**Background**

A supplier of robot end-of-arm tooling sells from an online catalogue to integrators. It needs a pneumatic rotary cylinder with a turning table. The unit bolts to a robot's tool frame and swings a gripper between two set angles. Units ship singly by parcel and customers set them up alone, so one that leaks or loses its angle comes back.

**Goals**

- Swing 180°, at up to 450°/s. Each end angle can be set by hand over at least 75° inward.
- Torque: 2.2 N m at 6 bar and 3.7 N m at 10 bar.
- Table loads: 147 N radial, 137 N axial (14 kg, centred, at rest) or 4 N m of tilt. When combined, their shares add up to 1 at most.
- Each end of the swing absorbs 0.025 J, as from 0.0002 kg m² swung through 90° in 0.2 s.
- The end angles do not change with supply pressure from 3 to 10 bar.
- Life: 5 million full cycles at 6 bar.

**Constraints**

- At most 80 mm wide, 60 mm from base to table face, 160 mm long and 1.1 kg.
- Tool frame: two M10 threads 76 mm apart, also usable with M8 screws from the table side; a 17 H9 recess; a slot for a 4 mm pin, 25 mm from the axis.
- Gripper: 60 h9 rim, 28 H9 recess, eight M6 threads and a 4 H9 pin hole on a 43 mm circle. Two 4 mm tubes pass through the centre.
- Both air connections are M5, at one end, reachable from the end or the sides. Customers fit 4 mm round slot switches on either side.
- Dry filtered air; indoors, 5 to 60 °C.
- 30,000 a year, at a works cost below €70.
- The maker is a pneumatics firm with machining, grinding and assembly. Its regular suppliers do castings, forgings, profiles, pressings, plastics, rubber, sintered parts, gears, heat treatment and coatings.

# The design

## What the swing asks for

I allow 15% for friction, so the air must give about 2.6 N m at 6 bar and 4.35 N m at 10 bar. A load that speeds up and slows down evenly peaks at twice its mean speed. For 90° in 0.2 s that is 15.7 rad/s, and ½ × 0.0002 × 15.7² = 0.025 J, the brief's figure. The table loads fall on the bearings, and the height limit of 60 mm decides the drive.

## Choosing the layout

| Choice | Taken | Weighed | Why it loses |
|---|---|---|---|
| Drive | two opposed rack pistons, one pinion | one rack piston | On the same pinion, equal torque needs a 25.5 mm bore. With the same walls that makes the unit 61.5 mm high, and the tooth force bears on the pinion's bearings all through the swing |
| | | a vane | It needs pressure seals round the hollow shaft and separate adjustable stops |
| Housing | extruded profile | milled block | Slots and long passages would be cut in every unit, against the €70 aim |
| End cushions | rubber in the stop screws | hydraulic absorbers | Two costly bought units for 0.025 J |
| Cover screws | four, through the body | eight short ones | Twice the screws and threads |
| Air to the far end | cast channels under a plate | cross drillings | Long thin holes, each needing plugs |

During the swing the opposed racks load the pinion with a pure couple, so its bearings are left to carry the gripper. On a stop the free piston goes on pushing, and the stopped rack pushes back on the pinion in the same direction, so at 10 bar the bearings also take 509 N.

## Bore and teeth

An 18 mm bore has 254 mm². With a module 1 pinion of 18 teeth, two pistons give 2 × 254 × 0.6 × 9 = 2.7 N m at 6 bar. Seventeen teeth would leave 3.68 N m at 10 bar after friction, 0.02 too little. The stroke is π × 9 = 28.3 mm, so a mean of 450°/s is 71 mm/s at the piston.

At 10 bar each tooth carries 254 N over about 12 mm of rack. Bending is 254 / (12 × 1 × 0.3) = 71 N/mm². Strength is easy; wear over millions of cycles is why the teeth are hardened steel.

The bores stand 28.5 mm apart. That leaves about 1 mm of wall between each bore and the mounting holes, the thinnest wall of a pressure chamber. Only about 0.4 mm is left between the upper cover screws' holes and the room for the pinion's collar, but no pressure bears on it.

## Carrying the gripper

A 12 x 18 x 4 bearing sits below the teeth and a 30 x 42 x 7 above, their middles 31 mm apart. Tilt of 4 N m puts 4000 / 31 = 129 N on each. A radial 147 N at the table face puts 147 × 47.5 / 31 = 225 N on the large one and 78 N on the small one. On a stop at 10 bar, the 509 N at the teeth adds 509 × 21.5 / 31 = 353 N to the small one and 156 N to the large one. Static ratings are of the order of 3 kN and 0.5 kN, so the small one has little in hand.

The large bearing is clamped on both rings and takes axial load both ways. The pinion floats in the small one, so the two never fight. The retainer that holds the large bearing is piloted in a bore on the small bearing's axis. Both seats open toward the table and can be cut in one set-up.

The hollow is nowhere under 9 mm, for the two tubes.

## End angles that ignore pressure

Each M10 x 1 stop screw has a rubber bumper in its tip. The bumper brakes the piston and is pushed flush; then the piston rests on the screw's steel rim. I estimate 78 N to push it flush. The pistons give 2 × 254 × 0.2 × 0.85 = 86 N at 2 bar, so the rim sets the angle from there up, or from about 2.6 bar with all sizes at their limits.

One turn moves the end by 6.4°. A screw goes in by half a stroke, 90°, or out by 5°. Flange nuts lock the setting for the parcel and the robot; their tightening torque must still be set, and proved by drop and vibration tests.

## Air from one end, sealed once

Each port feeds the near end of its own bore. A 3 mm passage in the profile takes the same air to the far cover, where a channel leads to the opposite bore. The two channels are nested and never cross, so one plate covers both. Each port has an end and a side thread; the side ones ship plugged.

Lip seals face outward at both piston ends, so the gear room stays unpressurised. It breathes through a 2 mm hole into the hollow pinion.

Four guide rings take the racks' side thrust. At 6 bar the mean is 153 × tan 20° / 2 = 28 N a ring, or 0.62 N/mm² on 2.5 x 18 mm. With an assumed wear rate of 10⁻⁶ mm³/N m and 56.5 mm of travel a cycle, the 0.26 mm of wear depth lasts about 7.4 million cycles.

Four M4 x 110 screws clamp the covers at about 1.9 kN each (1.5 N m / 0.2 / 4 mm). They hold by 6.5 mm of thread in the stop cover; 100 mm screws, even with their heads sunk 4 mm deeper, would hold by 0.5 mm. M4 cap screws aren't sold 110 mm long, so a screw maker forms these to order, 120,000 a year. A stop's 509 N and one chamber's 0.3 kN stay far below that.

## Pieces and processes at 30,000 a year

| Piece | Material | Process, and what it asks |
|---|---|---|
| Body | aluminium 6063-T6 | extruded, sawn, milled, hard anodised; slots and passages run straight through |
| Stop cover, far cover | aluminium A380 | die cast; 1.5° draft outside, 3° in pockets |
| Channel plate | aluminium 5052-H32 | stamped from 3 mm strip |
| Cover gaskets, channel seal, bumpers | NBR | compression moulded; flash kept off sealing faces |
| Rack pistons | stainless 420 | turned, teeth cut on a flat, hardened |
| Pinion | 42CrMo4 | turned, toothed, hardened, seats ground; teeth need tool run-out |
| Retainer, table | aluminium 6061-T6 | turned, drilled, anodised |
| Magnet retainers | aluminium 6061-T6 | turned |
| Guide rings | carbon-filled PTFE | tape, cut and wrapped |
| Stop screws | 42CrMo4 | cold formed, thread rolled; socket and pocket open at the ends |

Bearings, lip seals, ring magnets, thread seals, nuts, plugs, screws and the drive pin are bought. There are no cables or internal hoses.

## Assembly and service

1. Press in the small bearing. Slide in the pistons with their guides and first seals; add the second seals, magnets and magnet retainers from the far end.
2. Hold both pistons in a nest by the flats on their lips. Lower the pinion, with the large bearing on it, between the racks. One tooth out shows as 20° at the table.
3. Fit the retainer, then the table.
4. Fit the stop cover, then the far cover with its plate, then the four long screws.
5. Fit the stop screws with bumpers, seals, nuts and plugs. Set the angles at 3 bar or more, lock them, and test for leaks at 10 bar.

A stop screw unscrews whole for a new bumper, but only with the gripper propped up and all trapped air vented. The plate can stay on while the cover screws come out.

## Check against the brief

| Target | Verdict |
|---|---|
| 180° swing | met, with 5° spare at each end |
| 450°/s | to be tested |
| 75° setting range | met, 90° at each end |
| 2.2 and 3.7 N m | met by calculation up to the bumpers: 2 × 254 × 0.6 × 9 × 0.85 = 2.33 N m at 6 bar and 2 × 254 × 9 × 0.85 = 3.89 N m at 10 bar; friction to be tested. Missed in the last 7°, where a bumper takes up to 78 × 9 = 0.70 N m. A bore large enough to make this up would overload the small bearing, so before release the buyer must say whether full torque is needed there |
| Table loads | met at the large bearing by calculation, with at most 225 + 156 = 381 N radial or 137 N axial against about 3 kN; to be tested at the small one, where tilt and a stop at 10 bar can add up to 129 + 353 = 482 N against about 500 N |
| 0.025 J | to be tested: 0.040 J estimated, 0.027 J if the bumper stands 0.2 mm short; the exhaust must be throttled |
| Angle steady from 3 bar | to be tested; 2 to 2.6 bar calculated |
| 5 million cycles | to be tested; 7.4 million estimated for the guides |
| 80 x 60 x 160 mm | met, 71 x 54 x 146; 147 long with the stops set 5° out |
| 1.1 kg | met by estimate, 1.01 kg |
| Frame, gripper, tubes, ports | met as drawn, fits after anodising. Frame: M10 threads 76 mm apart, with 8.5 mm through holes for M8; 17.025 mm recess; 4.015 mm slot 25 mm out. Gripper: 59.96 mm rim, 28.03 mm recess, eight M6 and a 4.01 mm pin hole on 43 mm. Tubes: 2 × 4 = 8 mm in a 9 mm hollow. Ports: M5, on the end and sides of one cover |
| Slot switches | they fit, 4 mm in 4.4 mm slots on both sides; switching to be tested |
| Dry air, 5 to 60 °C | to be tested, chiefly the bumper's stiffness |
| €70 at 30,000 a year | not costed; suppliers' prices and the maker's own hours must be added up before release. The extrusion, castings, cold-formed screws and rubber stops serve it, the cover screws made to order don't |

There are two more weak spots. With the air vented, a bumper can push the table back by up to 7°; the buyer has yet to say whether a gripper may move like that. The 14 kg is a load at rest: anything with more inertia than the stops can absorb needs shock absorbers on the tool frame.

A third is a danger to people. Nothing but air holds the table on its stop, so if the supply fails, an off-centre gripper can swing down onto a hand. So the catalogue and instructions call for a pilot-operated check valve at each port wherever a gripper can swing down, with a hand vent for service, to be opened only once the gripper is propped up. Customers fit these valves and vents with their tubes, so the model doesn't show them. Before release, a test must show how long the trapped air holds the table.

design.py (build123d, millimetres) builds the pieces and their assembly, and ends with product, the parts list, where each made piece names the folder of its shop programs. Its other words: bodies: what moves as one, the first standing still; joins: how the copies of a body hold; joints: a tree, each at 0 in the pose drawn; after: joints that move first; holds_by: the pair that keeps a setting, or hand, or load; flexible: thin and springy; stops: copies that meet at the end of a range; couples: gears, screws, belts and cables; order: each copy with the way it comes from, and how far; show: about six seconds of the product at work; stands: false if it is held, hung or bolted down; mounted: what a wall, door or bench holds; comes_out: pulls right out; bends: pressed aside as the other moves; part_of: the larger machine; carries: the load of its use; yearly: how many are made in a year; spec: the ratings, loads, sizes and flows of such a product; drives: what moves each axis; tools: tool points with their payload. Part 1 of 2:

FILE: design.py
"""Pneumatic rotary table, size 20: two rack pistons turn one hollow pinion through 180 degrees."""

import math

from build123d import *


# Block: x across it, y from the base to the table, z along it
LENGTH, WIDTH, HEIGHT = 121.5, 65, 37
COVER_T = 12
COVER_SETBACK = 0.15  # keeps the covers off the mounting face
BODY_L = LENGTH - 2 * COVER_T
AXIS_Z = LENGTH / 2
CORNER = 1.25
LEAD_IN = 0.3
SIDES = (1, -1)

# Sides: C-slots for 4 mm round cylinder switches, and the flute between them
GROOVE_D, GROOVE_MOUTH, GROOVE_PITCH = 4.4, 3, 12.2
GROOVE_X = (WIDTH - GROOVE_D) / 2
FLUTE_MOUTH, FLUTE_FLOOR, FLUTE_DEPTH = 6.4, 5, 2.5

# Bores, and the holes that run beside them
BORE_D, BORE_Y = 18, 16
BORE_REAMED_D = BORE_D + 0.03  # H9 once hard anodised
BORE_PITCH = 28.5  # wider than the stop screws, for a wall beside the mounting holes
BORE_MOUTH_D, BORE_MOUTH_ANGLE = 19, 30  # lead-in for the seal lips
BORE_MOUTH_L = (BORE_MOUTH_D - BORE_D) / 2 / math.tan(math.radians(BORE_MOUTH_ANGLE))
SPIGOT_D, SPIGOT_H = 17.9, 1  # locates a cover in each bore
WELL_D, WELL_L = 15.8, 1.7  # the room for the magnets in the far cover's spigots
PASSAGE_D = 3
BORES = [(side * BORE_PITCH / 2, BORE_Y) for side in SIDES]
GROOVE_YS = [BORE_Y - GROOVE_PITCH / 2, BORE_Y + GROOVE_PITCH / 2]

# Cover screws: four cap screws, sunk in the far cover, clamp both covers to the body. They end in blind threads, so that the
# stop cover's face stays plain. Each is tightened to 1.9 kN; its 6.5 mm of thread bear 9 kN, and 10 bar add at most 0.3 kN
COVER_M, COVER_SCREW_L, COVER_SCREW_SEAT = 4, 110, 6
COVER_HOLE_D, COVER_MOUTH_D = 4.6, 5.4
COVER_THREAD_L, COVER_DRILL_L = 7, 8.5
COVER_SCREWS = [(side * x, y) for x, y in ((24.5, 5.2), (18, 30.5)) for side in SIDES]

# Covers: die castings, parted at the joint face and cored out from it
COVER_DRAFT = 1.5  # their sides lean in by 0.3 toward the outer face
CORE_DRAFT, CORE_R, CORE_CORNER, CAST_STOCK = 3, 0.8, 1.5, 0.5
COVER_WALL, GASKET_LAND = 2.5, 1.2  # the rim, and the lip that backs the gasket
POCKET_L, SHALLOW_POCKET_L, POCKET_BASE_W, POCKET_TOP_W = 7, 3, 13, 26
SIDE_POCKET_X, SIDE_POCKET_W, SIDE_POCKET_H = 28.3, 2.8, 5
ARC_POCKET_R, ARC_POCKET_W = 8.3, 3  # round each stop screw's boss; the three ribs between them end in the spigot
ARC_POCKETS = ((20, 95), (155, 50), (245, 95))  # start and span in degrees
PLATE_BOSS_D = 5.6  # round the plate screws' blind threads
RIM_POCKET_Y, RIM_POCKET_W, RIM_POCKET_H = 3.4, 36, 2.6  # in the far cover's outer face, beside the plate

# Base: two ISO M10 threads, a 17 H9 centring recess and a 4 H9 slot for an ISO 2338 pin.
# Hard anodising closes recess and slot by 0.025, to the middle of their bands
MOUNT_PITCH, MOUNT_M, MOUNT_THREAD_L, MOUNT_HOLE_D = 76, 10, 12, 8.5
MOUNT_CBORE_D, MOUNT_CBORE_L = 14, 8.5  # for ISO 4762 M8 heads
RECESS_D, RECESS_L = 17.05, 2.5
HOLLOW_D = 9
SLOT_W, SLOT_L, SLOT_DEPTH, SLOT_AT = 4.04, 6, 4.5, 25
BASE_LEAD_IN = 0.3  # on recess and slot

# Ports: ISO M5 x 0.8 for push-in fittings
PORT_M, PORT_X, PORT_Y, SIDE_PORT_Y = 5, 25.5, 28.4, 30.5
PORT_THREAD_L, PORT_DRILL_L = 5, 8
PORTS = [(side * PORT_X, PORT_Y) for side in SIDES]
PLUG_AF, PLUG_HEAD, PLUG_L, PLUG_TURN = 7, 2.5, 4.5, 13
PLUG_SEAT_D, PLUG_SEAT_X = 7.5, WIDTH / 2 - 0.3  # a spot face squares the drafted side for the washer
PLUG_WASHER_T, PLUG_GAP = 1, 0.8  # free, and squeezed down to its steel ring

# Bead seals and air channels in the covers
BEAD, BEAD_EDGE, BEAD_ROOM, BEAD_SEAT = 1.5, 0.5, 0.3, 1.2
GASKET_BORE_D, GASKET_EYE_W = 19.4, 3.2
CHANNEL_W, CHANNEL_DEPTH = 2.5, 3.2
FEED_END_R = 8.5
CROSS_YS, CROSS_END_X, CROSS_SLOPE = (22, 10), 13.5, 62
PLATE_T, PLATE_SINK, PLATE_R, PLATE_ROOM, PLATE_TOP_Y, PLATE_CORNER = 3, 0.3, 3.5, 0.3, 31.5, 1.5
PLATE_POCKET = PLATE_T + PLATE_SINK
PLATE_M, PLATE_SCREW_L, PLATE_THREAD_L, PLATE_DRILL_L = 3, 8, 5.8, 6.6
PLATE_SCREWS = [(side * x, y) for x, y in ((12, 16), (6.5, 28.5)) for side in SIDES]

# Rack and pinion: 2 x 254 mm2 x 9 mm give 2.7 N m at 6 bar and 4.6 at 10, before friction
MODULE, TEETH, BACKLASH, PRESSURE_ANGLE = 1, 18, 0.1, 20
FACE_W, ROOT_FILLET, RACK_GAPS = 13, 0.3, 14  # with an even pinion, an even number of gaps lets one piston serve both bores
TIP_CHAMFER, POINTING_R, POINTING_D = 0.5, 9.3, 2.8  # a countersink in each gap points the teeth where they enter the racks
SWING = 180
PITCH_R = MODULE * TEETH / 2
TIP_R = PITCH_R + MODULE
ROOT_R = TIP_R - 2.25 * MODULE
RACK_PITCH = math.pi * MODULE
RACK_LINE = BORE_PITCH / 2 - PITCH_R
STROKE = PITCH_R * math.radians(SWING)

# Pistons, measured from their middle
PISTON_D, PISTON_LIP_D, PISTON_FACE = 17.4, 15, 32.4
GUIDE_AT, GUIDE_GROOVE_W, GUIDE_ROOT_D = 24.2, 2.65, 15.92
GUIDE_T, GUIDE_W, GUIDE_JOINT, GUIDE_SLANT = 1, 2.5, 1.5, 30
RACK_END = GUIDE_AT  # the flat runs out into both guide grooves, clear of the pinion's tips
SEAL_AT, SEAL_GROOVE_W, SEAL_ROOT_D = 27.7, 3, 12
SEAL_W, SEAL_LIP, SEAL_SPREAD, SEAL_HEEL, SEAL_RELIEF = 2.55, 0.7, 0.3, 1.2, 0.1
SEAL_END = SEAL_AT + SEAL_GROOVE_W

# A piston's far end has no lip: the magnet closes the seal's groove. Its retainer stays 1.7 off the far cover at 180 degrees
# of swing, and 0.7 at 190 with the backlash taken up
MAGNET_D, MAGNET_BORE, MAGNET_T = 15, 10, 2
KEEPER_D, KEEPER_PILOT_L, KEEPER_FLANGE_D, KEEPER_FLANGE_T = 9.8, 0.6, 14, 0.8
KEEPER_SEAT_D, KEEPER_AT = KEEPER_D + 0.1, SEAL_END - KEEPER_PILOT_L
KEEPER_SLEEVE_L = KEEPER_PILOT_L + MAGNET_T + 0.1
KEEPER_L = KEEPER_SLEEVE_L + KEEPER_FLANGE_T
KEEPER_M, KEEPER_THREAD_L, KEEPER_DRILL_L = PLATE_M, 5.5, 6.5  # the same screw as in the channel plate

# Bearings as bore, outside, width, and their heights over the base
SMALL_BORE, SMALL_D, SMALL_W, SMALL_Y = 12, 18, 4, 4.5
LARGE_BORE, LARGE_D, LARGE_W, LARGE_Y = 30, 42, 7, 34
SMALL_SEAT_D, SMALL_RELIEF_D, LARGE_RELIEF_D, RELIEF = SMALL_D - 0.02, 16, 39, 0.3
GEAR_ROOM_D, COLLAR_ROOM_D = 21, 32.8

# Pinion, measured from its lower end
JOURNAL_D, JOURNAL_L = SMALL_BORE - 0.01, SMALL_W + RELIEF  # it floats in the small bearing; the large one locates the pinion
JOURNAL_SHOULDER_D = 13.5
NECK_D, NECK_FILLET = 13.2, 0.5
COLLAR_D, COLLAR_T = 32, 1
HEAD_D, HEAD_L = LARGE_BORE + 0.01, 5
HOLLOW_MOUTH_D, HOLLOW_MOUTH_L = 9.8, 1.5  # this lead-in widens the hollow inside the journal, at the pinion's lower end
TEETH_FROM = BORE_Y - FACE_W / 2 - SMALL_Y
TEETH_TO = TEETH_FROM + FACE_W
HEAD_FROM = LARGE_Y - SMALL_Y
COLLAR_FROM = HEAD_FROM - COLLAR_T
PINION_L = HEAD_FROM + HEAD_L
BREATHER_D, BREATHER_AT = 2, (TEETH_TO + COLLAR_FROM) / 2
HUB_M, HUB_PCD, HUB_SCREWS, HUB_SCREW_L, HUB_GRIP = 4, 20, 4, 10, 4.2
HUB_GAP = 0.3  # the table stands off the pinion, so that its screws always clamp the inner ring against the collar
PIN_D, PIN_L, PIN_ANGLE, PIN_OUT = 3, 8, 45, 4  # clocks the table; shut in between two blind holes
PIN_PRESS_D, PIN_SLIP_D, PIN_SLIP_L = PIN_D - 0.02, PIN_D + 0.1, PIN_OUT - HUB_GAP + 0.5

# Retainer ring
RETAINER_D, RETAINER_H = 61, 6
RETAINER_GAP = 0.2  # it stands off the body, so that it always clamps the outer ring
RETAINER_Y, RETAINER_T = HEIGHT + RETAINER_GAP, RETAINER_H - RETAINER_GAP
RETAINER_SEAT_L = LARGE_Y + LARGE_W - RETAINER_Y
PILOT_BORE_D, PILOT_D = 45, 44.99  # its pilot centres the large bearing on the small one
PILOT_L = RETAINER_Y - LARGE_Y - RELIEF
TICK_W = 0.8
RETAINER_M, RETAINER_PCD, RETAINER_ANGLES = 4, 51.5, (60, 120, 240, 300)
RETAINER_SCREW_L, RETAINER_GRIP, RETAINER_THREAD_L, RETAINER_DRILL_L = 10, 2.8, 8.2, 9.5

# Table, measured from its neck: 60 h9, a 28 H9 recess, eight ISO M6 threads and a 4 H9 pin hole, each with 0.01 for the anodising
TABLE_D, TABLE_T, TABLE_TOP, TABLE_CHAMFER = 59.95, 10, 54, 1
PINION_TOP = SMALL_Y + PINION_L
TABLE_Y = PINION_TOP + HUB_GAP
TABLE_L = TABLE_TOP - TABLE_Y
TABLE_NECK_D, TABLE_NECK_L, TABLE_HUB_D = LARGE_BORE - 0.02, LARGE_Y + LARGE_W - TABLE_Y, 33  # seats on the inner ring
TABLE_RECESS_D, TABLE_RECESS_L = 28.04, 6
LOAD_M, LOAD_PCD, LOAD_HOLES = 6, 43, 8
LOAD_PIN_D, LOAD_PIN_L = 4.02, 5

# Stops: ISO M10 x 1 screws, 6.4 degrees of swing a turn
STOP_PITCH, STOP_M, STOP_LEAD, STOP_L = 27.5, 10, 1, 39
STOP_SOCKET_AF, STOP_SOCKET_L, STOP_TURNS = 5.06, 5, (37, 55)  # for a 5 mm ISO 2936 key
NUT_AF, NUT_CORNER_D, NUT_H, NUT_FLANGE_D, NUT_FLANGE_T = 14, 15.7, 8, 18, 2
STOPS = [(side * STOP_PITCH / 2, BORE_Y) for side in SIDES]
STOP_Z = AXIS_Z + STROKE / 2 + PISTON_FACE

# Bumpers, 90 Shore A. A throttled piston arrives with its thrust balanced by the exhaust, and the stem brakes it. From about
# 2 bar the piston then pushes the stem flush and rests on the screw's steel rim, which alone fixes the end angle
BUMPER_D, BUMPER_STEM_L, BUMPER_PROUD, BUMPER_EDGE = 5, 6.4, 0.6, 0.5
BUMPER_FOOT_D, BUMPER_FOOT_T, BUMPER_VENT_D = 6.5, 3, 1.2  # pressed in, the foot grows longer, and the stem stands 1.1 proud
BUMPER_POCKET_D = 6  # it grips the foot, and has room for all of the rubber
BUMPER_FOOT_AT = BUMPER_STEM_L - BUMPER_PROUD
BUMPER_POCKET_L = BUMPER_FOOT_AT + BUMPER_FOOT_T

# Thread seals: rubber bonded into a steel ring. The nut flattens the bead to the ring's height; the rubber then fills
# all the room between ring and screw, and so is packed into the thread
WASHER_RING_D, WASHER_D, WASHER_BEAD_D = 15, 13, 11.4
WASHER_BORE, WASHER_LIP_T = 9.4, 0.7
WASHER_SEAT_D = WASHER_RING_D + 0.2

# ISO metric coarse threads, clearance holes and screw heads
PITCH = {3: 0.5, 4: 0.7, 5: 0.8, 6: 1, 10: 1.5}
CLEARANCE = {3: 3.4, 4: 4.5}
CAP_D, CAP_H, CAP_KEY, CAP_KEY_L, CAP_EDGE, CAP_SEAT_D = 7, 4, 3.05, 2.2, 0.4, 7.5
LOW_CAP_H, LOW_CAP_KEY = 2.8, 2.5
SUNK_D = 2.24 * PLATE_M

UP = (Align.CENTER, Align.CENTER, Align.MIN)
DOWN = (Align.CENTER, Align.CENTER, Align.MAX)


def on_circle(pcd, angles):
    return [(pcd / 2 * math.cos(math.radians(a)), pcd / 2 * math.sin(math.radians(a))) for a in angles]


HUB_HOLES = on_circle(HUB_PCD, [k * 360 / HUB_SCREWS for k in range(HUB_SCREWS)])
PIN_HOLE = on_circle(HUB_PCD, [PIN_ANGLE])[0]
RETAINER_HOLES = on_circle(RETAINER_PCD, RETAINER_ANGLES)
TABLE_HOLES = on_circle(LOAD_PCD, [(k + 0.5) * 360 / LOAD_HOLES for k in range(LOAD_HOLES)])
LOAD_PIN_HOLE = (LOAD_PCD / 2, 0)
GAP_ANGLES = [(k + 0.5) * 360 / TEETH for k in range(TEETH)]
POINTINGS = on_circle(2 * POINTING_R, GAP_ANGLES)


def slope_x(y):
    """Where the sloping leg of a crossover channel lies at height y."""
    return PORT_X + (y - PORT_Y) / math.tan(math.radians(CROSS_SLOPE))


# Each port feeds the near end of its own bore and, by a crossover, the far end of the other
FEEDS = [(port, tuple(Vector(bore) + (Vector(port) - Vector(bore)).normalized() * FEED_END_R)[:2])
         for port, bore in zip(PORTS, BORES)]
CROSSOVERS = [(port, (side * slope_x(y), y), (-side * CROSS_END_X, y)) for side, port, y in zip(SIDES, PORTS, CROSS_YS)]


# ---------------------------------------------------------------- sketches

def half_section(*points, plane=Plane.XZ):
    """The face that is revolved, as (radius, height) corners."""
    with BuildSketch(plane) as sketch:
        with BuildLine():
            Polyline(*points, close=True)
        make_face()
    return sketch.sketch


def track(points, width):
    """A round-ended strip through the points."""
    with BuildSketch() as sketch:
        for a, b in zip(points, points[1:]):
            with Locations((Vector(a) + Vector(b)) / 2):
                SlotCenterToCenter(math.dist(a, b), width, rotation=math.degrees(math.atan2(b[1] - a[1], b[0] - a[0])))
    return sketch.sketch


def body_outline():
    """The outside of the extruded profile."""
    with BuildSketch() as side:
        with Locations([(GROOVE_X, y) for y in GROOVE_YS]):
            Circle(GROOVE_D / 2)
            Rectangle(GROOVE_D, GROOVE_MOUTH, align=(Align.MIN, Align.CENTER))
        with Locations((WIDTH / 2, BORE_Y)):
            Polygon((0, -FLUTE_MOUTH / 2), (0, FLUTE_MOUTH / 2),
                    (-FLUTE_DEPTH, FLUTE_FLOOR / 2), (-FLUTE_DEPTH, -FLUTE_FLOOR / 2), align=None)
    with BuildSketch() as sketch:
        Rectangle(WIDTH, HEIGHT, align=(Align.CENTER, Align.MIN))
        chamfer(sketch.vertices(), CORNER)
        add(side.sketch, mode=Mode.SUBTRACT)
        mirror(side.sketch, Plane.YZ, mode=Mode.SUBTRACT)
    return sketch.sketch


def cover_outline():
    """At the joint face. Unlike the body it is chamfered at the base only, and open notches let the switches slide in."""
    with BuildSketch() as sketch:
        with Locations((0, HEIGHT)):
            Rectangle(WIDTH, HEIGHT - COVER_SETBACK, align=(Align.CENTER, Align.MAX))
        chamfer(sketch.vertices().group_by(Axis.Y)[0], CORNER - COVER_SETBACK)
        with Locations([(side * WIDTH / 2, y) for side in SIDES for y in GROOVE_YS]):
            SlotCenterToCenter(WIDTH - 2 * GROOVE_X, GROOVE_D, mode=Mode.SUBTRACT)
    return sketch.sketch


def middle_pocket_outline(bosses=()):
    """A cover's cored pocket between the gasket's lands."""
    with BuildSketch() as sketch:
        with Locations((0, BORE_Y)):
            Rectangle(POCKET_BASE_W, BORE_Y - COVER_WALL, align=(Align.CENTER, Align.MAX))
            Rectangle(POCKET_TOP_W, HEIGHT - BORE_Y - COVER_WALL, align=(Align.CENTER, Align.MIN))
        with Locations(BORES):
            Circle(GASKET_BORE_D / 2 + BEAD + BEAD_ROOM + GASKET_LAND, mode=Mode.SUBTRACT)
        for boss in bosses:
            with Locations(boss):
                Circle(PLATE_BOSS_D / 2, mode=Mode.SUBTRACT)
        fillet([corner for corner in sketch.vertices() if abs(corner.Y - BORE_Y) > 1], CORE_CORNER)
    return sketch.sketch


def side_pocket_outlines():
    """A cover's cored pockets between the switch notches."""
    with BuildSketch() as sketch, Locations([(side * SIDE_POCKET_X, BORE_Y) for side in SIDES]):
        SlotOverall(SIDE_POCKET_H, SIDE_POCKET_W, rotation=90)
    return sketch.sketch


def well_outlines():
    """The far cover's wells, each round the boss of a plate screw."""
    with BuildSketch() as sketch:
        with Locations(BORES):
            Circle(WELL_D / 2)
        with Locations(PLATE_SCREWS[:2]):
            Circle(PLATE_BOSS_D / 2, mode=Mode.SUBTRACT)
    return sketch.sketch


def arc_pocket_outlines():
    """The cored pockets between the stop screws' bosses and the gasket."""
    with BuildSketch() as sketch:
        for start, span in ARC_POCKETS:
            with BuildLine(mode=Mode.PRIVATE):
                arc = CenterArc(BORES[0], ARC_POCKET_R, start, span)
            SlotArc(arc, ARC_POCKET_W)
        mirror(about=Plane.YZ)
    return sketch.sketch


def gasket_outline(room=0):
    """Round both bores and both passages, with a link between the rings; with room, its recess."""
    with BuildSketch() as sketch:
        with Locations(BORES):
            Circle(GASKET_BORE_D / 2 + BEAD + room)
        for bore, port in zip(BORES, PORTS):
            add(track((bore, port), GASKET_EYE_W + 2 * (BEAD + room)))
        add(track(BORES, BEAD + 4 * room))
    return sketch.sketch


def channel_seal_outline(room=0):
    """Round both crossovers, with a link between the loops; with room, its recess."""
    with BuildSketch() as sketch:
        for way in CROSSOVERS:
            add(track(way, CHANNEL_W + 2 * (BEAD + room)))
        add(track([(0, y) for y in CROSS_YS], BEAD + 4 * room))
    return sketch.sketch


def plate_outline(room=0):
    """The channel plate; with room, its pocket."""
    right = [(slope_x(min(CROSS_YS)), min(CROSS_YS)), (PORT_X, PORT_Y), (PORT_X, PLATE_TOP_Y)]
    with BuildSketch() as sketch:
        Polygon(*right, *((-x, y) for x, y in reversed(right)), align=None)
        offset(amount=PLATE_R + room)
    return sketch.sketch


def tooth_gap():
    """One involute gap of the pinion, centred on +x."""
    pressure = math.radians(PRESSURE_ANGLE)
    base_r = PITCH_R * math.cos(pressure)
    gap = RACK_PITCH / 2 + BACKLASH

    def flank(r):
        roll = math.acos(min(base_r / r, 1))
        angle = gap / (2 * PITCH_R) + math.tan(roll) - roll - math.tan(pressure) + pressure
        return r * math.cos(angle), r * math.sin(angle)

    involute = [flank(base_r + k * MODULE / 3) for k in range(6)]
    root, top = flank(ROOT_R), involute[-1]
    with BuildSketch() as sketch:
        with BuildLine():
            Line(root, involute[0])
            Spline(*involute)
            mirror(about=Plane.XZ)
            Line(root, (root[0], -root[1]))
            ThreePointArc(top, (math.hypot(*top), 0), (top[0], -top[1]))
        make_face()
        fillet(sketch.vertices().group_by(Axis.X)[0], ROOT_FILLET)
    return sketch.sketch


# ---------------------------------------------------------------- made pieces

def make_body():
    base = Plane.XZ
    top = Plane((0, HEIGHT, 0), x_dir=(1, 0, 0), z_dir=(0, 1, 0))
    end, bore_r, mouth_r = BODY_L / 2, BORE_REAMED_D / 2, BORE_MOUTH_D / 2
    gear_floor, collar_floor = SMALL_Y + SMALL_W, LARGE_Y - COLLAR_T - RELIEF
    mounts = [(0, side * MOUNT_PITCH / 2) for side in SIDES]
    with BuildPart() as bore:
        revolve(half_section((0, -end), (mouth_r, -end), (bore_r, BORE_MOUTH_L - end),
                             (bore_r, end - BORE_MOUTH_L), (mouth_r, end), (0, end)), Axis.Z)
    with BuildPart() as body:
        with BuildSketch():
            add(body_outline())
            with Locations(COVER_SCREWS):
                Circle(COVER_HOLE_D / 2, mode=Mode.SUBTRACT)
            with Locations(PORTS):
                Circle(PASSAGE_D / 2, mode=Mode.SUBTRACT)
        extrude(amount=end, both=True)
        with Locations(BORES):
            add(bore.part, mode=Mode.SUBTRACT)
        with Locations(Location((0, 0, -end), (0, 180, 0))), Locations(COVER_SCREWS):
            CounterSinkHole(COVER_HOLE_D / 2, COVER_MOUTH_D / 2, counter_sink_angle=2 * BORE_MOUTH_ANGLE)
        # Centring recess, small bearing seat, gear room, the large bearing's shoulder and the bore for the retainer's pilot
        revolve(half_section(
            (0, 0), (RECESS_D / 2 + BASE_LEAD_IN, 0), (RECESS_D / 2, BASE_LEAD_IN), (RECESS_D / 2, RECESS_L), (HOLLOW_D / 2, RECESS_L),
            (HOLLOW_D / 2, SMALL_Y - RELIEF), (SMALL_RELIEF_D / 2, SMALL_Y - RELIEF), (SMALL_RELIEF_D / 2, SMALL_Y),
            (SMALL_SEAT_D / 2, SMALL_Y), (SMALL_SEAT_D / 2, gear_floor - LEAD_IN), (SMALL_SEAT_D / 2 + LEAD_IN, gear_floor),
            (GEAR_ROOM_D / 2, gear_floor), (GEAR_ROOM_D / 2, collar_floor), (COLLAR_ROOM_D / 2, collar_floor),
            (COLLAR_ROOM_D / 2, LARGE_Y - RELIEF), (LARGE_RELIEF_D / 2, LARGE_Y - RELIEF), (LARGE_RELIEF_D / 2, LARGE_Y),
            (PILOT_BORE_D / 2, LARGE_Y), (PILOT_BORE_D / 2, HEIGHT - LEAD_IN), (PILOT_BORE_D / 2 + LEAD_IN, HEIGHT), (0, HEIGHT),
            plane=Plane.XY), Axis.Y, mode=Mode.SUBTRACT)
        with Locations(base), Locations(mounts):
            CounterBoreHole(MOUNT_HOLE_D / 2, MOUNT_M / 2, MOUNT_THREAD_L)
        with Locations(top):
            with Locations(mounts):
                Hole(MOUNT_CBORE_D / 2, MOUNT_CBORE_L)
            with Locations(RETAINER_HOLES):
                CounterBoreHole((RETAINER_M - PITCH[RETAINER_M]) / 2, RETAINER_M / 2, RETAINER_THREAD_L, RETAINER_DRILL_L)
        with BuildSketch(base), Locations((0, -SLOT_AT)):
            SlotOverall(SLOT_L, SLOT_W, rotation=90)
        extrude(amount=-SLOT_DEPTH, mode=Mode.SUBTRACT)
        chamfer(body.edges(Select.LAST).group_by(Axis.Y)[0], BASE_LEAD_IN)
    return body.part


def core(mouth, start, end):
    """What a core of the die takes out between two heights: drafted from its mouth, with a rounded floor."""
    way = 1 if end > start else -1
    with BuildPart() as part:
        extrude(Pos(Z=start) * mouth, abs(end - start), dir=(0, 0, way))
        draft(part.faces().filter_by(Plane.XY, reverse=True), Plane((0, 0, start), z_dir=(0, 0, way)), CORE_DRAFT)
        fillet(part.edges().group_by(Axis.Z)[-1 if way > 0 else 0], CORE_R)
    return part.part


def stop_cover_cores():
    """From the joint face: the pockets, and the channels that feed the near chambers."""
    return [*(core(mouth, -CAST_STOCK, POCKET_L) for mouth in (middle_pocket_outline(), *side_pocket_outlines().faces())),
            *(core(mouth, -SPIGOT_H - CAST_STOCK, POCKET_L) for mouth in arc_pocket_outlines().faces()),
            *(core(track(way, CHANNEL_W), -CAST_STOCK, CHANNEL_DEPTH) for way in FEEDS)]


def far_cover_cores():
    """From the joint face the pockets and the wells; from the outer face the rim's pocket and the crossover channels."""
    joint, shallow = COVER_T + CAST_STOCK, COVER_T - SHALLOW_POCKET_L
    rim = track([(side * (RIM_POCKET_W - RIM_POCKET_H) / 2, RIM_POCKET_Y) for side in SIDES], RIM_POCKET_H)
    return [core(middle_pocket_outline(PLATE_SCREWS[2:]), joint, shallow), core(rim, 0, POCKET_L),
            *(core(mouth, joint, COVER_T - POCKET_L) for mouth in side_pocket_outlines().faces()),
            *(core(mouth, joint + SPIGOT_H, shallow) for mouth in well_outlines().faces()),
            *(core(track(way, CHANNEL_W), PLATE_POCKET - CAST_STOCK, PLATE_POCKET + CHANNEL_DEPTH) for way in CROSSOVERS)]


def cover_block():
    """What both covers share: the joint face on z = 0, the spigots below it and the outer face above."""
    with BuildPart() as block:
        extrude(cover_outline(), COVER_T, taper=COVER_DRAFT)
        extrude(gasket_outline(BEAD_ROOM), BEAD_SEAT, mode=Mode.SUBTRACT)
        with Locations((0, 0, BEAD_SEAT)), Locations(BORES):
            Cylinder(SPIGOT_D / 2, BEAD_SEAT + SPIGOT_H, align=DOWN)
        chamfer(block.edges().group_by(Axis.Z)[0], LEAD_IN)
    return block.part


def make_stop_cover():
    """The joint face lies on z = 0, the spigots below it."""
    port_r = (PORT_M - PITCH[PORT_M]) / 2
    with BuildPart() as cover:
        add(cover_block())
        add(stop_cover_cores(), mode=Mode.SUBTRACT)
        with Locations(COVER_SCREWS):
            Hole((COVER_M - PITCH[COVER_M]) / 2, COVER_DRILL_L)
            Hole(COVER_M / 2, COVER_THREAD_L)
        with Locations((0, 0, COVER_T)):
            with Locations(STOPS):
                CounterBoreHole(STOP_M / 2, WASHER_SEAT_D / 2, BEAD_SEAT)
            with Locations(PORTS):
                CounterBoreHole(port_r, PORT_M / 2, PORT_THREAD_L, PORT_DRILL_L)
                Hole(PASSAGE_D / 2)
        for side in SIDES:
            with Locations(Plane((side * PLUG_SEAT_X, SIDE_PORT_Y, COVER_T / 2), z_dir=(side, 0, 0))):
                Cylinder(PLUG_SEAT_D / 2, PLUG_GAP, align=UP, mode=Mode.SUBTRACT)
                CounterBoreHole(port_r, PORT_M / 2, PORT_THREAD_L, PORT_DRILL_L)
    return cover.part


def make_far_cover():
    """The outer face lies on z = 0."""
    pocket_floor = Plane.XY.offset(PLATE_POCKET)
    with BuildPart() as cover:
        with Locations(Location((0, 0, COVER_T), (0, 180, 0))):
            add(cover_block())
        add(far_cover_cores(), mode=Mode.SUBTRACT)
        # The bosses in the wells stay clear of the magnets
        with Locations((0, 0, COVER_T + SPIGOT_H)), Locations(PLATE_SCREWS[:2]):
            Hole(PLATE_BOSS_D / 2 + CORE_R, WELL_L)
        extrude(plate_outline(PLATE_ROOM), PLATE_POCKET, mode=Mode.SUBTRACT)
        extrude(pocket_floor * channel_seal_outline(BEAD_ROOM), BEAD_SEAT, mode=Mode.SUBTRACT)
        for way in CROSSOVERS:
            with Locations(way[0], way[-1]):
                Hole(CHANNEL_W / 2)
        with Locations(COVER_SCREWS):
            Hole(CAP_SEAT_D / 2, COVER_SCREW_SEAT)
            Hole(COVER_HOLE_D / 2)
        with Locations(PLATE_SCREWS):
            Hole((PLATE_M - PITCH[PLATE_M]) / 2, PLATE_POCKET + PLATE_DRILL_L)
            Hole(PLATE_M / 2, PLATE_POCKET + PLATE_THREAD_L)
    return cover.part


def make_channel_plate():
    """The countersunk face is up. Two notches let the cover screws out while the plate stays on."""
    with BuildPart() as plate:
        with BuildSketch() as blank:
            add(plate_outline())
            for x, y in COVER_SCREWS[2:]:
                add(track(((x, y), (x, HEIGHT)), CAP_SEAT_D + PLATE_ROOM), mode=Mode.SUBTRACT)
            fillet(blank.vertices().group_by(Axis.Y)[-1].sort_by(Axis.X)[1:-1], PLATE_CORNER)
        extrude(amount=PLATE_T)
        with Locations((0, 0, PLATE_T)), Locations(PLATE_SCREWS):
            CounterSinkHole(CLEARANCE[PLATE_M] / 2, SUNK_D / 2, counter_sink_angle=90)
    return plate.part


def make_cover_gasket():
    """At its free height, about its parting plane."""
    with BuildPart() as gasket:
        with BuildSketch():
            add(gasket_outline())
            for bore, port in zip(BORES, PORTS):
                add(track((bore, port), GASKET_EYE_W), mode=Mode.SUBTRACT)
            with Locations(BORES):
                Circle(GASKET_BORE_D / 2 + BEAD)
                Circle(GASKET_BORE_D / 2, mode=Mode.SUBTRACT)
        extrude(amount=BEAD / 2, both=True)
        fillet(gasket.faces().filter_by(Plane.XY).edges(), BEAD_EDGE)
    return gasket.part


def make_channel_seal():
    """At its free height, about its parting plane."""
    with BuildPart() as seal:
        with BuildSketch():
            add(channel_seal_outline())
            for way in CROSSOVERS:
                add(track(way, CHANNEL_W), mode=Mode.SUBTRACT)
        extrude(amount=BEAD / 2, both=True)
        fillet(seal.faces().filter_by(Plane.XY).edges(), BEAD_EDGE)
    return seal.part


def make_rack_piston():
    """The teeth point to -x; the face at +z meets the stop, the end at -z carries the magnet."""
    lean = math.tan(math.radians(PRESSURE_ANGLE))
    mouth, floor = RACK_PITCH / 4 + MODULE * lean, RACK_PITCH / 4 - 1.25 * MODULE * lean
    guide_end = GUIDE_AT + GUIDE_GROOVE_W
    with BuildPart() as piston:
        revolve(half_section(
            (0, 0), (PISTON_D / 2, 0), (PISTON_D / 2, GUIDE_AT), (GUIDE_ROOT_D / 2, GUIDE_AT), (GUIDE_ROOT_D / 2, guide_end),
            (PISTON_D / 2, guide_end), (PISTON_D / 2, SEAL_AT), (SEAL_ROOT_D / 2, SEAL_AT), (SEAL_ROOT_D / 2, SEAL_END),
            (0, SEAL_END)), Axis.Z)
        mirror(about=Plane.XY)
        with Locations((0, 0, SEAL_END)):
            Cylinder(PISTON_LIP_D / 2, PISTON_FACE - SEAL_END, align=UP)
        ends = piston.edges().filter_by(GeomType.CIRCLE).group_by(Axis.Z)
        chamfer(ends[0] + ends[-1], LEAD_IN)
        with Locations(Plane((0, 0, -SEAL_END), z_dir=(0, 0, -1))):
            Hole(KEEPER_SEAT_D / 2, KEEPER_PILOT_L)
            Hole(KEEPER_M / 2, KEEPER_PILOT_L + KEEPER_THREAD_L)
            Hole((KEEPER_M - PITCH[KEEPER_M]) / 2, KEEPER_PILOT_L + KEEPER_DRILL_L)
        # The rack's flat, and one in line with it on the lip, by which the piston is clocked while the pinion goes in
        with Locations((-RACK_LINE - MODULE, 0)):
            Box(PISTON_D, PISTON_D, 2 * RACK_END, align=(Align.MAX, Align.CENTER, Align.CENTER), mode=Mode.SUBTRACT)
            with Locations((0, 0, SEAL_END)):
                Box(PISTON_D, PISTON_D, PISTON_FACE - SEAL_END, align=(Align.MAX, Align.CENTER, Align.MIN), mode=Mode.SUBTRACT)
        with BuildSketch(Plane.XZ), Locations((-RACK_LINE, 0)), GridLocations(0, RACK_PITCH, 1, RACK_GAPS):
            Polygon((-MODULE, mouth), (-MODULE, -mouth), (1.25 * MODULE, -floor), (1.25 * MODULE, floor), align=None)
        extrude(amount=PISTON_D, both=True, mode=Mode.SUBTRACT)
    return piston.part


def make_magnet_retainer():
    """A flanged sleeve, screwed down into the recess in a piston's far end; it leaves the magnet unclamped."""
    with BuildPart() as keeper:
        Cylinder(KEEPER_D / 2, KEEPER_SLEEVE_L, align=UP)
        chamfer(keeper.edges().group_by(Axis.Z)[0], LEAD_IN)
        with Locations((0, 0, KEEPER_SLEEVE_L)):
            Cylinder(KEEPER_FLANGE_D / 2, KEEPER_FLANGE_T, align=UP)
        with Locations((0, 0, KEEPER_L)):
            CounterSinkHole(CLEARANCE[KEEPER_M] / 2, SUNK_D / 2, counter_sink_angle=90)
    return keeper.part


def make_guide_ring():
    """Tape wrapped into its groove, with a slanted joint."""
    with BuildPart() as guide:
        Cylinder(GUIDE_ROOT_D / 2 + GUIDE_T, GUIDE_W)
        Hole(GUIDE_ROOT_D / 2)
        with Locations((-GUIDE_ROOT_D / 2, 0)):
            Box(GUIDE_ROOT_D / 2, GUIDE_JOINT, 2 * GUIDE_W, rotation=(-GUIDE_SLANT, 0, 0), mode=Mode.SUBTRACT)
    return guide.part


def make_pinion():
    with BuildPart() as pinion:
        revolve(half_section(
            (HOLLOW_D / 2, HOLLOW_MOUTH_L), (HOLLOW_MOUTH_D / 2, 0), (JOURNAL_D / 2 - LEAD_IN, 0), (JOURNAL_D / 2, LEAD_IN),
            (JOURNAL_D / 2, JOURNAL_L), (JOURNAL_SHOULDER_D / 2, JOURNAL_L), (JOURNAL_SHOULDER_D / 2, TEETH_FROM),
            (TIP_R - TIP_CHAMFER, TEETH_FROM), (TIP_R, TEETH_FROM + TIP_CHAMFER), (TIP_R, TEETH_TO), (NECK_D / 2, TEETH_TO),
            (NECK_D / 2, COLLAR_FROM), (COLLAR_D / 2, COLLAR_FROM), (COLLAR_D / 2, HEAD_FROM), (HEAD_D / 2, HEAD_FROM),
            (HEAD_D / 2, PINION_L - LEAD_IN), (HEAD_D / 2 - LEAD_IN, PINION_L), (HOLLOW_D / 2, PINION_L)), Axis.Z)
        fillet(pinion.edges().filter_by(GeomType.CIRCLE).filter_by(lambda e: math.isclose(e.radius, NECK_D / 2)), NECK_FILLET)
        gap = tooth_gap()
        with BuildSketch(Plane.XY.offset(TEETH_FROM)), PolarLocations(0, TEETH, start_angle=GAP_ANGLES[0]):
            add(gap)
        extrude(amount=FACE_W, mode=Mode.SUBTRACT)
        with Locations((0, 0, TEETH_FROM)), Locations(POINTINGS):
            Cone(POINTING_D / 2, 0, POINTING_D / 2, align=UP, mode=Mode.SUBTRACT)
        # The gear room breathes into the hollow centre
        with Locations(Plane((NECK_D / 2, 0, BREATHER_AT), z_dir=(1, 0, 0))):
            Hole(BREATHER_D / 2, NECK_D / 2)
        with Locations((0, 0, PINION_L)):
            with Locations(HUB_HOLES):
                Hole(HUB_M / 2, HEAD_L + COLLAR_T)
            with Locations(PIN_HOLE):
                Hole(PIN_PRESS_D / 2, PIN_L - PIN_OUT)
    return pinion.part


def make_retainer():
    """The underside lies on z = 0 and the pilot below it. It holds the large bearing's outer ring over its whole width."""
    with BuildPart() as retainer:
        revolve(half_section(
            (LARGE_D / 2, -PILOT_L), (PILOT_D / 2, -PILOT_L), (PILOT_D / 2, 0), (RETAINER_D / 2, 0), (RETAINER_D / 2, RETAINER_T),
            (LARGE_RELIEF_D / 2, RETAINER_T), (LARGE_RELIEF_D / 2, RETAINER_SEAT_L), (LARGE_D / 2, RETAINER_SEAT_L)), Axis.Z)
        chamfer(retainer.edges().filter_by(GeomType.CIRCLE).group_by(Axis.Z)[0], LEAD_IN)
        with Locations((0, 0, RETAINER_T)), Locations(RETAINER_HOLES):
            CounterBoreHole(CLEARANCE[RETAINER_M] / 2, CAP_SEAT_D / 2, RETAINER_T - RETAINER_GRIP)
        # The zero tick
        with BuildSketch(), Locations((RETAINER_D / 2, 0)):
            RegularPolygon(TICK_W / 2, 4)
        extrude(amount=RETAINER_T, mode=Mode.SUBTRACT)
    return retainer.part


def make_table():
    underside, floor = TABLE_L - TABLE_T, TABLE_L - TABLE_RECESS_L
    with BuildPart() as table:
        revolve(half_section(
            (HOLLOW_D / 2, 0), (TABLE_NECK_D / 2 - LEAD_IN, 0), (TABLE_NECK_D / 2, LEAD_IN), (TABLE_NECK_D / 2, TABLE_NECK_L),
            (TABLE_HUB_D / 2, TABLE_NECK_L), (TABLE_HUB_D / 2, underside), (TABLE_D / 2, underside), (TABLE_D / 2, TABLE_L),
            (TABLE_RECESS_D / 2, TABLE_L), (TABLE_RECESS_D / 2, floor), (HOLLOW_D / 2, floor)), Axis.Z)
        recess_rim, outer_rim = table.edges().filter_by(GeomType.CIRCLE).group_by(Axis.Z)[-1].sort_by(SortBy.RADIUS)
        chamfer(outer_rim, TABLE_CHAMFER)
        chamfer(recess_rim, LEAD_IN)
        with Locations((0, 0, TABLE_L)):
            with Locations(TABLE_HOLES):
                Hole(LOAD_M / 2)
            with Locations(LOAD_PIN_HOLE):
                Hole(LOAD_PIN_D / 2, LOAD_PIN_L)
        with Locations((0, 0, floor)), Locations(HUB_HOLES):
            CounterBoreHole(CLEARANCE[HUB_M] / 2, CAP_SEAT_D / 2, floor - HUB_GRIP)
        with Locations(PIN_HOLE):
            Hole(PIN_SLIP_D / 2, PIN_SLIP_L)
    return table.part


def make_stop_screw():
    with BuildPart() as screw:
        Cylinder(STOP_M / 2, STOP_L, align=UP)
        chamfer(screw.edges().filter_by(GeomType.CIRCLE), LEAD_IN)  # starts the thread
        with Locations(Plane((0, 0, 0), z_dir=(0, 0, -1))):
            CounterSinkHole(BUMPER_POCKET_D / 2, BUMPER_POCKET_D / 2 + LEAD_IN, BUMPER_POCKET_L, counter_sink_angle=90)
        with BuildSketch(Plane.XY.offset(STOP_L)):
            RegularPolygon(STOP_SOCKET_AF / 2, 6, major_radius=False)
        extrude(amount=-STOP_SOCKET_L, mode=Mode.SUBTRACT)
    return screw.part


def make_bumper():
    """At its free length, the foot above its parting plane and the stem below."""
    with BuildPart() as bumper:
        Cylinder(BUMPER_FOOT_D / 2, BUMPER_FOOT_T, align=UP)
        Cylinder(BUMPER_D / 2, BUMPER_STEM_L, align=DOWN)
        ends = bumper.edges().filter_by(GeomType.CIRCLE).group_by(Axis.Z)
        fillet(ends[0] + ends[-1], BUMPER_EDGE)
        # This notch lets the air out of the pocket behind the foot
        with Locations((BUMPER_FOOT_D / 2, 0)):
            Cylinder(BUMPER_VENT_D / 2, BUMPER_FOOT_T, align=UP, mode=Mode.SUBTRACT)
    return bumper.part


# ---------------------------------------------------------------- bought pieces

def make_piston_seal():
    """A U-cup at its free size, the lips toward +z."""
    inner, outer = SEAL_ROOT_D / 2, BORE_D / 2
    with BuildPart() as seal:
        revolve(half_section(
            (inner, 0), (outer - SEAL_RELIEF, 0), (outer, SEAL_HEEL), (outer + SEAL_SPREAD, SEAL_W),
            (outer + SEAL_SPREAD - SEAL_LIP, SEAL_W), (outer - SEAL_HEEL, SEAL_HEEL), (inner + SEAL_HEEL, SEAL_HEEL),
            (inner - SEAL_SPREAD + SEAL_LIP, SEAL_W), (inner - SEAL_SPREAD, SEAL_W), (inner, SEAL_HEEL)), Axis.Z)
    return seal.part


def ring(bore, outside, height):
    with BuildPart() as part:
        Cylinder(outside / 2, height, align=UP)
        Hole(bore / 2)
    return part.part


def make_magnet():
    return ring(MAGNET_BORE, MAGNET_D, MAGNET_T)


def make_sealing_washer():
    """The rubber of a thread seal at its free size, about its middle plane."""
    upper = [(WASHER_BORE / 2, WASHER_LIP_T / 2), (WASHER_BEAD_D / 2, BEAD / 2), (WASHER_D / 2, BEAD_SEAT / 2)]
    with BuildPart() as washer:
        revolve(half_section(*upper, *((r, -z) for r, z in reversed(upper))), Axis.Z)
    return washer.part


def make_sealing_washer_ring():
    return ring(WASHER_D, WASHER_RING_D, BEAD_SEAT)


def make_plug_washer():
    return ring(PORT_M, PLUG_AF, PLUG_WASHER_T)


def make_inner_ring(bore, outside, width):
    with BuildPart() as inner:
        Cylinder(bore / 2 + (outside - bore) / 6, width, align=UP)
        Hole(bore / 2)
        chamfer(inner.edges().filter_by(GeomType.CIRCLE).group_by(SortBy.RADIUS)[0], LEAD_IN)
    return inner.part


def make_outer_ring(bore, outside, width):
    """With its balls and sunken shields."""
    race, gap = (outside - bore) / 6, 0.2
    with BuildPart() as outer:
        Cylinder(outside / 2, width, align=UP)
        chamfer(outer.edges().filter_by(GeomType.CIRCLE), LEAD_IN)
        Hole(bore / 2 + race + gap)
        with Locations((0, 0, 0), (0, 0, width)):
            Hole(outside / 2 - race, gap)
    return outer.part


def make_flange_nut():
    with BuildPart() as nut:
        Cylinder(NUT_CORNER_D / 2, NUT_H, align=UP)
        with BuildSketch():
            RegularPolygon(NUT_AF / 2, 6, major_radius=False, rotation=30)
        extrude(amount=NUT_H, mode=Mode.INTERSECT)
        chamfer(nut.edges().group_by(Axis.Z)[-1], LEAD_IN)
        Cylinder(NUT_FLANGE_D / 2, NUT_FLANGE_T, align=UP)
        Hole(STOP_M / 2)
    return nut.part


def make_port_plug():
    with BuildPart() as plug:
        with BuildSketch():
            RegularPolygon(PLUG_AF / 2, 6, major_radius=False, rotation=PLUG_TURN)
        extrude(amount=PLUG_HEAD)
        Cylinder(PORT_M / 2, PLUG_L, align=DOWN)
        chamfer(plug.edges().group_by(Axis.Z)[0], LEAD_IN)
    return plug.part


def make_cap_screw(m, length, head=CAP_H, key=CAP_KEY):
    with BuildPart() as screw:
        Cylinder(CAP_D / 2, head, align=UP)
        Cylinder(m / 2, length, align=DOWN)
        ends = screw.edges().filter_by(GeomType.CIRCLE).group_by(Axis.Z)
        chamfer(ends[0] + ends[-1], CAP_EDGE)
        with BuildSketch(Plane.XY.offset(head)):
            RegularPolygon(key / 2, 6, major_radius=False)
        extrude(amount=-CAP_KEY_L, mode=Mode.SUBTRACT)
    return screw.part


def make_plate_screw(key=2):
    head = (SUNK_D - PLATE_M) / 2
    with BuildPart() as screw:
        Cone(PLATE_M / 2, SUNK_D / 2, head, align=DOWN)
        Cylinder(PLATE_M / 2, PLATE_SCREW_L, align=DOWN)
        chamfer(screw.edges().group_by(Axis.Z)[0], LEAD_IN)
        with BuildSketch():
            RegularPolygon(key / 2, 6, major_radius=False)
        extrude(amount=-0.8 * head, mode=Mode.SUBTRACT)
    return screw.part


def make_drive_pin():
    with BuildPart() as pin:
        Cylinder(PIN_D / 2, PIN_L, align=UP)
        chamfer(pin.edges().filter_by(GeomType.CIRCLE), LEAD_IN)
    return pin.part


# ---------------------------------------------------------------- assembly

def on_axis(y, at=(0, 0)):
    """On the table's axis, y over the base."""
    return Location((0, y, AXIS_Z), (-90, 0, 0)) * Pos(*at)


def on_side_port(side, out):
    return Plane((side * (PLUG_SEAT_X + out), SIDE_PORT_Y, LENGTH - COVER_T / 2), x_dir=(0, 1, 0), z_dir=(side, 0, 0)).location

if __name__ == "__main__":
    pistons = [Location((*bore, AXIS_Z + side * STROKE / 2), (0, 0, 90 - 90 * side)) for side, bore in zip(SIDES, BORES)]
    piston_ends = [place * Rot(flip, 0, 0) for place in pistons for flip in (0, 180)]
    far_ends = piston_ends[1::2]
    # A guide ring's joint faces neither the load nor the gear room's window
    guide_seat = Location((0, 0, GUIDE_AT + GUIDE_GROOVE_W / 2), (0, 0, 90))
    gasket_zs = (LENGTH - COVER_T + BEAD_SEAT / 2, COVER_T - BEAD_SEAT / 2)

    gasket, piston, keeper, guide = make_cover_gasket(), make_rack_piston(), make_magnet_retainer(), make_guide_ring()
    magnet, seal, stop, bumper = make_magnet(), make_piston_seal(), make_stop_screw(), make_bumper()
    nut, washer, plug, plug_washer = make_flange_nut(), make_sealing_washer(), make_port_plug(), make_plug_washer()
    washer_ring = make_sealing_washer_ring()
    cover_screw, table_screw = make_cap_screw(COVER_M, COVER_SCREW_L), make_cap_screw(HUB_M, HUB_SCREW_L)
    retainer_screw, plate_screw = make_cap_screw(RETAINER_M, RETAINER_SCREW_L, LOW_CAP_H, LOW_CAP_KEY), make_plate_screw()

    assembly = Compound(children=[
        Location((0, 0, AXIS_Z)) * make_body(),  # Body-1
        Location((0, 0, LENGTH - COVER_T)) * make_stop_cover(),  # Stop cover-1
        Location((0, 0, 0)) * make_far_cover(),  # Far cover-1
        *[Location((0, 0, z)) * gasket for z in gasket_zs],  # Cover gasket
        *[Location((*at, COVER_SCREW_SEAT), (180, 0, 0)) * cover_screw for at in COVER_SCREWS],  # Cover screw
        Location((0, 0, PLATE_POCKET + BEAD_SEAT / 2)) * make_channel_seal(),  # Channel seal-1
        Location((0, 0, PLATE_POCKET), (0, 180, 0)) * make_channel_plate(),  # Channel plate-1
        *[Location((*at, PLATE_SINK), (180, 0, 0)) * plate_screw for at in PLATE_SCREWS],  # Plate screw
        *[place * piston for place in pistons],  # Rack piston
        *[end * Pos(Z=SEAL_END) * magnet for end in far_ends],  # Magnet
        *[end * guide_seat * guide for end in piston_ends],  # Guide ring
        *[end * Pos(Z=KEEPER_AT) * keeper for end in far_ends],  # Magnet retainer
        *[end * Pos(Z=KEEPER_AT + KEEPER_L) * plate_screw for end in far_ends],  # Magnet screw
        *[end * Pos(Z=SEAL_AT) * seal for end in piston_ends],  # Piston seal
        on_axis(SMALL_Y) * make_outer_ring(SMALL_BORE, SMALL_D, SMALL_W),  # Small bearing outer ring-1
        on_axis(SMALL_Y) * make_inner_ring(SMALL_BORE, SMALL_D, SMALL_W),  # Small bearing inner ring-1
        on_axis(LARGE_Y) * make_outer_ring(LARGE_BORE, LARGE_D, LARGE_W),  # Large bearing outer ring-1
        on_axis(LARGE_Y) * make_inner_ring(LARGE_BORE, LARGE_D, LARGE_W),  # Large bearing inner ring-1
        on_axis(SMALL_Y) * make_pinion(),  # Pinion-1
        on_axis(PINION_TOP + PIN_OUT - PIN_L, PIN_HOLE) * make_drive_pin(),  # Drive pin-1
        on_axis(RETAINER_Y) * make_retainer(),  # Retainer-1
        *[on_axis(RETAINER_Y + RETAINER_GRIP, at) * retainer_screw for at in RETAINER_HOLES],  # Retainer screw
        on_axis(TABLE_Y) * make_table(),  # Table-1
        *[on_axis(TABLE_Y + HUB_GRIP, at) * table_screw for at in HUB_HOLES],  # Table screw
        *[Location((*at, STOP_Z), (0, 0, turn)) * stop for at, turn in zip(STOPS, STOP_TURNS)],  # Stop screw
        *[Location((*at, STOP_Z + BUMPER_FOOT_AT)) * bumper for at in STOPS],  # Bumper
        *[Location((*at, LENGTH - BEAD_SEAT / 2)) * washer for at in STOPS],  # Sealing washer
        *[Location((*at, LENGTH - BEAD_SEAT)) * washer_ring for at in STOPS],  # Sealing washer ring
        *[Location((*at, LENGTH)) * nut for at in STOPS],  # Flange nut
        *[on_side_port(side, (PLUG_GAP - PLUG_WASHER_T) / 2) * plug_washer for side in SIDES],  # Plug washer
        *[on_side_port(side, PLUG_GAP) * plug for side in SIDES],  # Port plug
    ])


def copies(piece, *numbers):
    return [f"{piece}-{n}" for n in numbers or (1, 2, 3, 4)]


def thread(male, d, pitch, start, end):
    return {"male": male, "d": d, "pitch": pitch, "from": start, "to": end}


def put(names, way, travel):
    return {"put": names, "from": way, "travel": travel}


ABOVE, BELOW, BEHIND = [0, 0, 1], [0, 0, -1], [0, 1, 0]
HANDS = ((1, "right"), (2, "left"))
STOP_IN = 360 * STROKE / 2 / STOP_LEAD
STOP_OUT, NUT_RANGE = 40 * 360, 26 * 360
TOP_BAR = 10
SMALL_BEARING = "deep groove ball bearing 6701-ZZ 12 x 18 x 4"
LARGE_BEARING = "deep groove ball bearing 6806-2RS 30 x 42 x 7"
THREAD_SEAL = "bonded thread sealing washer M10, NBR in a steel ring"
COVER_PAINT = "#c8cacf paint"
TABLE_FACE = [0, TABLE_TOP, AXIS_Z]


def piston_copies(n):
    return [*(f"{piece}-{n}" for piece in ("Rack piston", "Magnet", "Magnet retainer", "Magnet screw")),
            *copies("Guide ring", 2 * n - 1, 2 * n), *copies("Piston seal", 2 * n - 1, 2 * n)]


def piston_steps(n, hand):
    """Each seal enters heel first from its own end of the bore, so that neither reaches the gear room's window."""
    upper, lower = 2 * n - 1, 2 * n
    return [
        {"group": f"{hand} piston", "steps": [
            {"put": [f"Rack piston-{n}"]},
            put([f"Guide ring-{lower}"], BELOW, 15),
            put([f"Guide ring-{upper}"], ABOVE, 15),
            put([f"Piston seal-{upper}"], ABOVE, 15)]},
        put([f"@{hand} piston"], ABOVE, 100),
        put([f"Piston seal-{lower}"], BELOW, 45),
        {"group": f"{hand} magnet", "steps": [{"put": [f"Magnet retainer-{n}"]}, put([f"Magnet-{n}"], ABOVE, 10)]},
        put([f"@{hand} magnet"], BELOW, 45),
        put([f"Magnet screw-{n}"], BELOW, 45),
    ]


product = {
    "name": "Pneumatic rotary table, size 20",
    "yearly": 30000,
    "pieces": {
        "Body": {"folder": "body", "material": "aluminium 6063-T6", "finish": "anodised aluminium"},
        "Stop cover": {"folder": "stop_cover", "material": "aluminium A380", "finish": COVER_PAINT,
                       "threads": [thread(False, STOP_M, STOP_LEAD, [*at, -SPIGOT_H], [*at, COVER_T - BEAD_SEAT]) for at in STOPS]},
        "Far cover": {"folder": "far_cover", "material": "aluminium A380", "finish": COVER_PAINT},
        "Channel plate": {"folder": "channel_plate", "material": "aluminium 5052-H32", "finish": "anodised aluminium"},
        "Cover gasket": {"folder": "cover_gasket", "material": "rubber NBR", "finish": "black rubber"},
        "Channel seal": {"folder": "channel_seal", "material": "rubber NBR", "finish": "black rubber"},
        "Rack piston": {"folder": "rack_piston", "material": "stainless steel 420", "finish": "stainless steel"},
        "Magnet retainer": {"folder": "magnet_retainer", "material": "aluminium 6061-T6", "finish": "aluminium"},
        "Guide ring": {"folder": "guide_ring", "material": "PTFE", "finish": "black plastic", "flexible": True},
        "Pinion": {"folder": "pinion", "material": "alloy steel 42CrMo4", "finish": "steel"},
        "Retainer": {"folder": "retainer", "material": "aluminium 6061-T6", "finish": "anodised aluminium"},
        "Table": {"folder": "table", "material": "aluminium 6061-T6", "finish": "anodised aluminium"},
        "Stop screw": {"folder": "stop_screw", "material": "alloy steel 42CrMo4", "finish": "#8d978f zinc steel",
                       "threads": [thread(True, STOP_M, STOP_LEAD, [0, 0, 0], [0, 0, STOP_L])]},
        "Bumper": {"folder": "bumper", "material": "rubber NBR", "finish": "black rubber"},
        "Piston seal": {"bought": "pneumatic U-cup piston seal 18 x 12 x 2.55, NBR", "material": "rubber NBR",
                        "finish": "black rubber", "grams": 0.35},
        "Magnet": {"bought": "NdFeB ring magnet 15 x 10 x 2", "material": "NdFeB", "finish": "nickel", "grams": 1.5},
        "Small bearing outer ring": {"bought": SMALL_BEARING, "material": "bearing steel 100Cr6", "finish": "steel", "grams": 2},
        "Small bearing inner ring": {"bought": SMALL_BEARING, "material": "bearing steel 100Cr6", "finish": "steel", "grams": 1.1},
        "Large bearing outer ring": {"bought": LARGE_BEARING, "material": "bearing steel 100Cr6", "finish": "steel", "grams": 16},
        "Large bearing inner ring": {"bought": LARGE_BEARING, "material": "bearing steel 100Cr6", "finish": "steel", "grams": 9},
        "Flange nut": {"bought": "hexagon flange nut M10 x 1, 14 across flats", "material": "steel", "finish": "zinc steel",
                       "grams": 7, "threads": [thread(False, STOP_M, STOP_LEAD, [0, 0, 0], [0, 0, NUT_H])]},
        "Sealing washer": {"bought": THREAD_SEAL, "material": "rubber NBR", "finish": "black rubber", "grams": 0.1},
        "Sealing washer ring": {"bought": THREAD_SEAL, "material": "steel", "finish": "zinc steel", "grams": 0.4},
        "Port plug": {"bought": "hexagon head blanking plug M5", "material": "steel", "finish": "blackened steel", "grams": 1.4,
                      "threads": [thread(True, PORT_M, PITCH[PORT_M], [0, 0, 0], [0, 0, -PLUG_L])]},
        "Plug washer": {"bought": "bonded port gasket M5", "material": "rubber NBR", "finish": "black rubber", "grams": 0.02},
        "Table screw": {"bought": f"ISO4762 M{HUB_M}x{HUB_SCREW_L}"},
        "Cover screw": {"bought": f"socket cap screw M{COVER_M} x {COVER_SCREW_L}, made to order", "material": "steel",
                        "finish": "blackened steel", "grams": 11.9,
                        "threads": [thread(True, COVER_M, PITCH[COVER_M], [0, 0, 20 - COVER_SCREW_L], [0, 0, -COVER_SCREW_L])]},
        "Plate screw": {"bought": f"ISO10642 M{PLATE_M}x{PLATE_SCREW_L}"},
        "Magnet screw": {"bought": f"ISO10642 M{KEEPER_M}x{PLATE_SCREW_L}"},
        "Retainer screw": {"bought": f"low head socket screw DIN 7984 M{RETAINER_M}x{RETAINER_SCREW_L}", "material": "steel",
                           "finish": "zinc steel", "grams": 1.5,
                           "threads": [thread(True, RETAINER_M, PITCH[RETAINER_M], [0, 0, 0], [0, 0, -RETAINER_SCREW_L])]},
        "Drive pin": {"bought": f"ISO2338 {PIN_D}x{PIN_L}"},
    },
    "bodies": {
        "frame": ["Body-1"],
        "table": ["Table-1", "Pinion-1", "Drive pin-1", "Small bearing inner ring-1", "Large bearing inner ring-1",
                  *copies("Table screw")],
        "right piston": piston_copies(1),
        "left piston": piston_copies(2),
        **{f"{hand} stop": [f"Stop screw-{n}", f"Bumper-{n}"] for n, hand in HANDS},
        **{f"{hand} nut": [f"Flange nut-{n}"] for n, hand in HANDS},
    },
    "joins": [
        ["Small bearing outer ring-1", "Body-1", "press"],
        ["Large bearing inner ring-1", "Pinion-1", "press"],
        ["Drive pin-1", "Pinion-1", "press"],
        *[[f"Bumper-{n}", f"Stop screw-{n}", "press"] for n in (1, 2)],
    ],
    "joints": [
        {"name": "swing", "type": "hinge", "on": "frame", "moves": "table", "at": [0, LARGE_Y, AXIS_Z],
         "axis": BEHIND, "range": [0, SWING]},
        {"name": "right stroke", "type": "slide", "on": "frame", "moves": "right piston", "at": [*BORES[0], AXIS_Z],
         "axis": BELOW, "range": [0, STROKE]},
        {"name": "left stroke", "type": "slide", "on": "frame", "moves": "left piston", "at": [*BORES[1], AXIS_Z],
         "axis": ABOVE, "range": [0, STROKE]},
        # With its nut run back, each stop screw takes up to half of the swing away, or adds 5 degrees.
        # Beyond that it unscrews altogether, for a new bumper
        *[{"name": f"{hand} stop setting", "type": "screw", "on": "frame", "moves": f"{hand} stop", "at": [*STOPS[n - 1], LENGTH],
           "axis": ABOVE, "pitch": STOP_LEAD, "range": [-STOP_IN, STOP_OUT], "comes_out": True,
           "after": {f"{hand} lock": STOP_IN, "right stroke": STROKE / 2},
           "holds_by": [f"Flange nut-{n}", "Stop cover-1"]} for n, hand in HANDS],
        *[{"name": f"{hand} lock", "type": "screw", "on": f"{hand} stop", "moves": f"{hand} nut", "at": [*STOPS[n - 1], LENGTH],
           "axis": ABOVE, "pitch": STOP_LEAD, "range": [0, NUT_RANGE], "comes_out": True} for n, hand in HANDS],
    ],
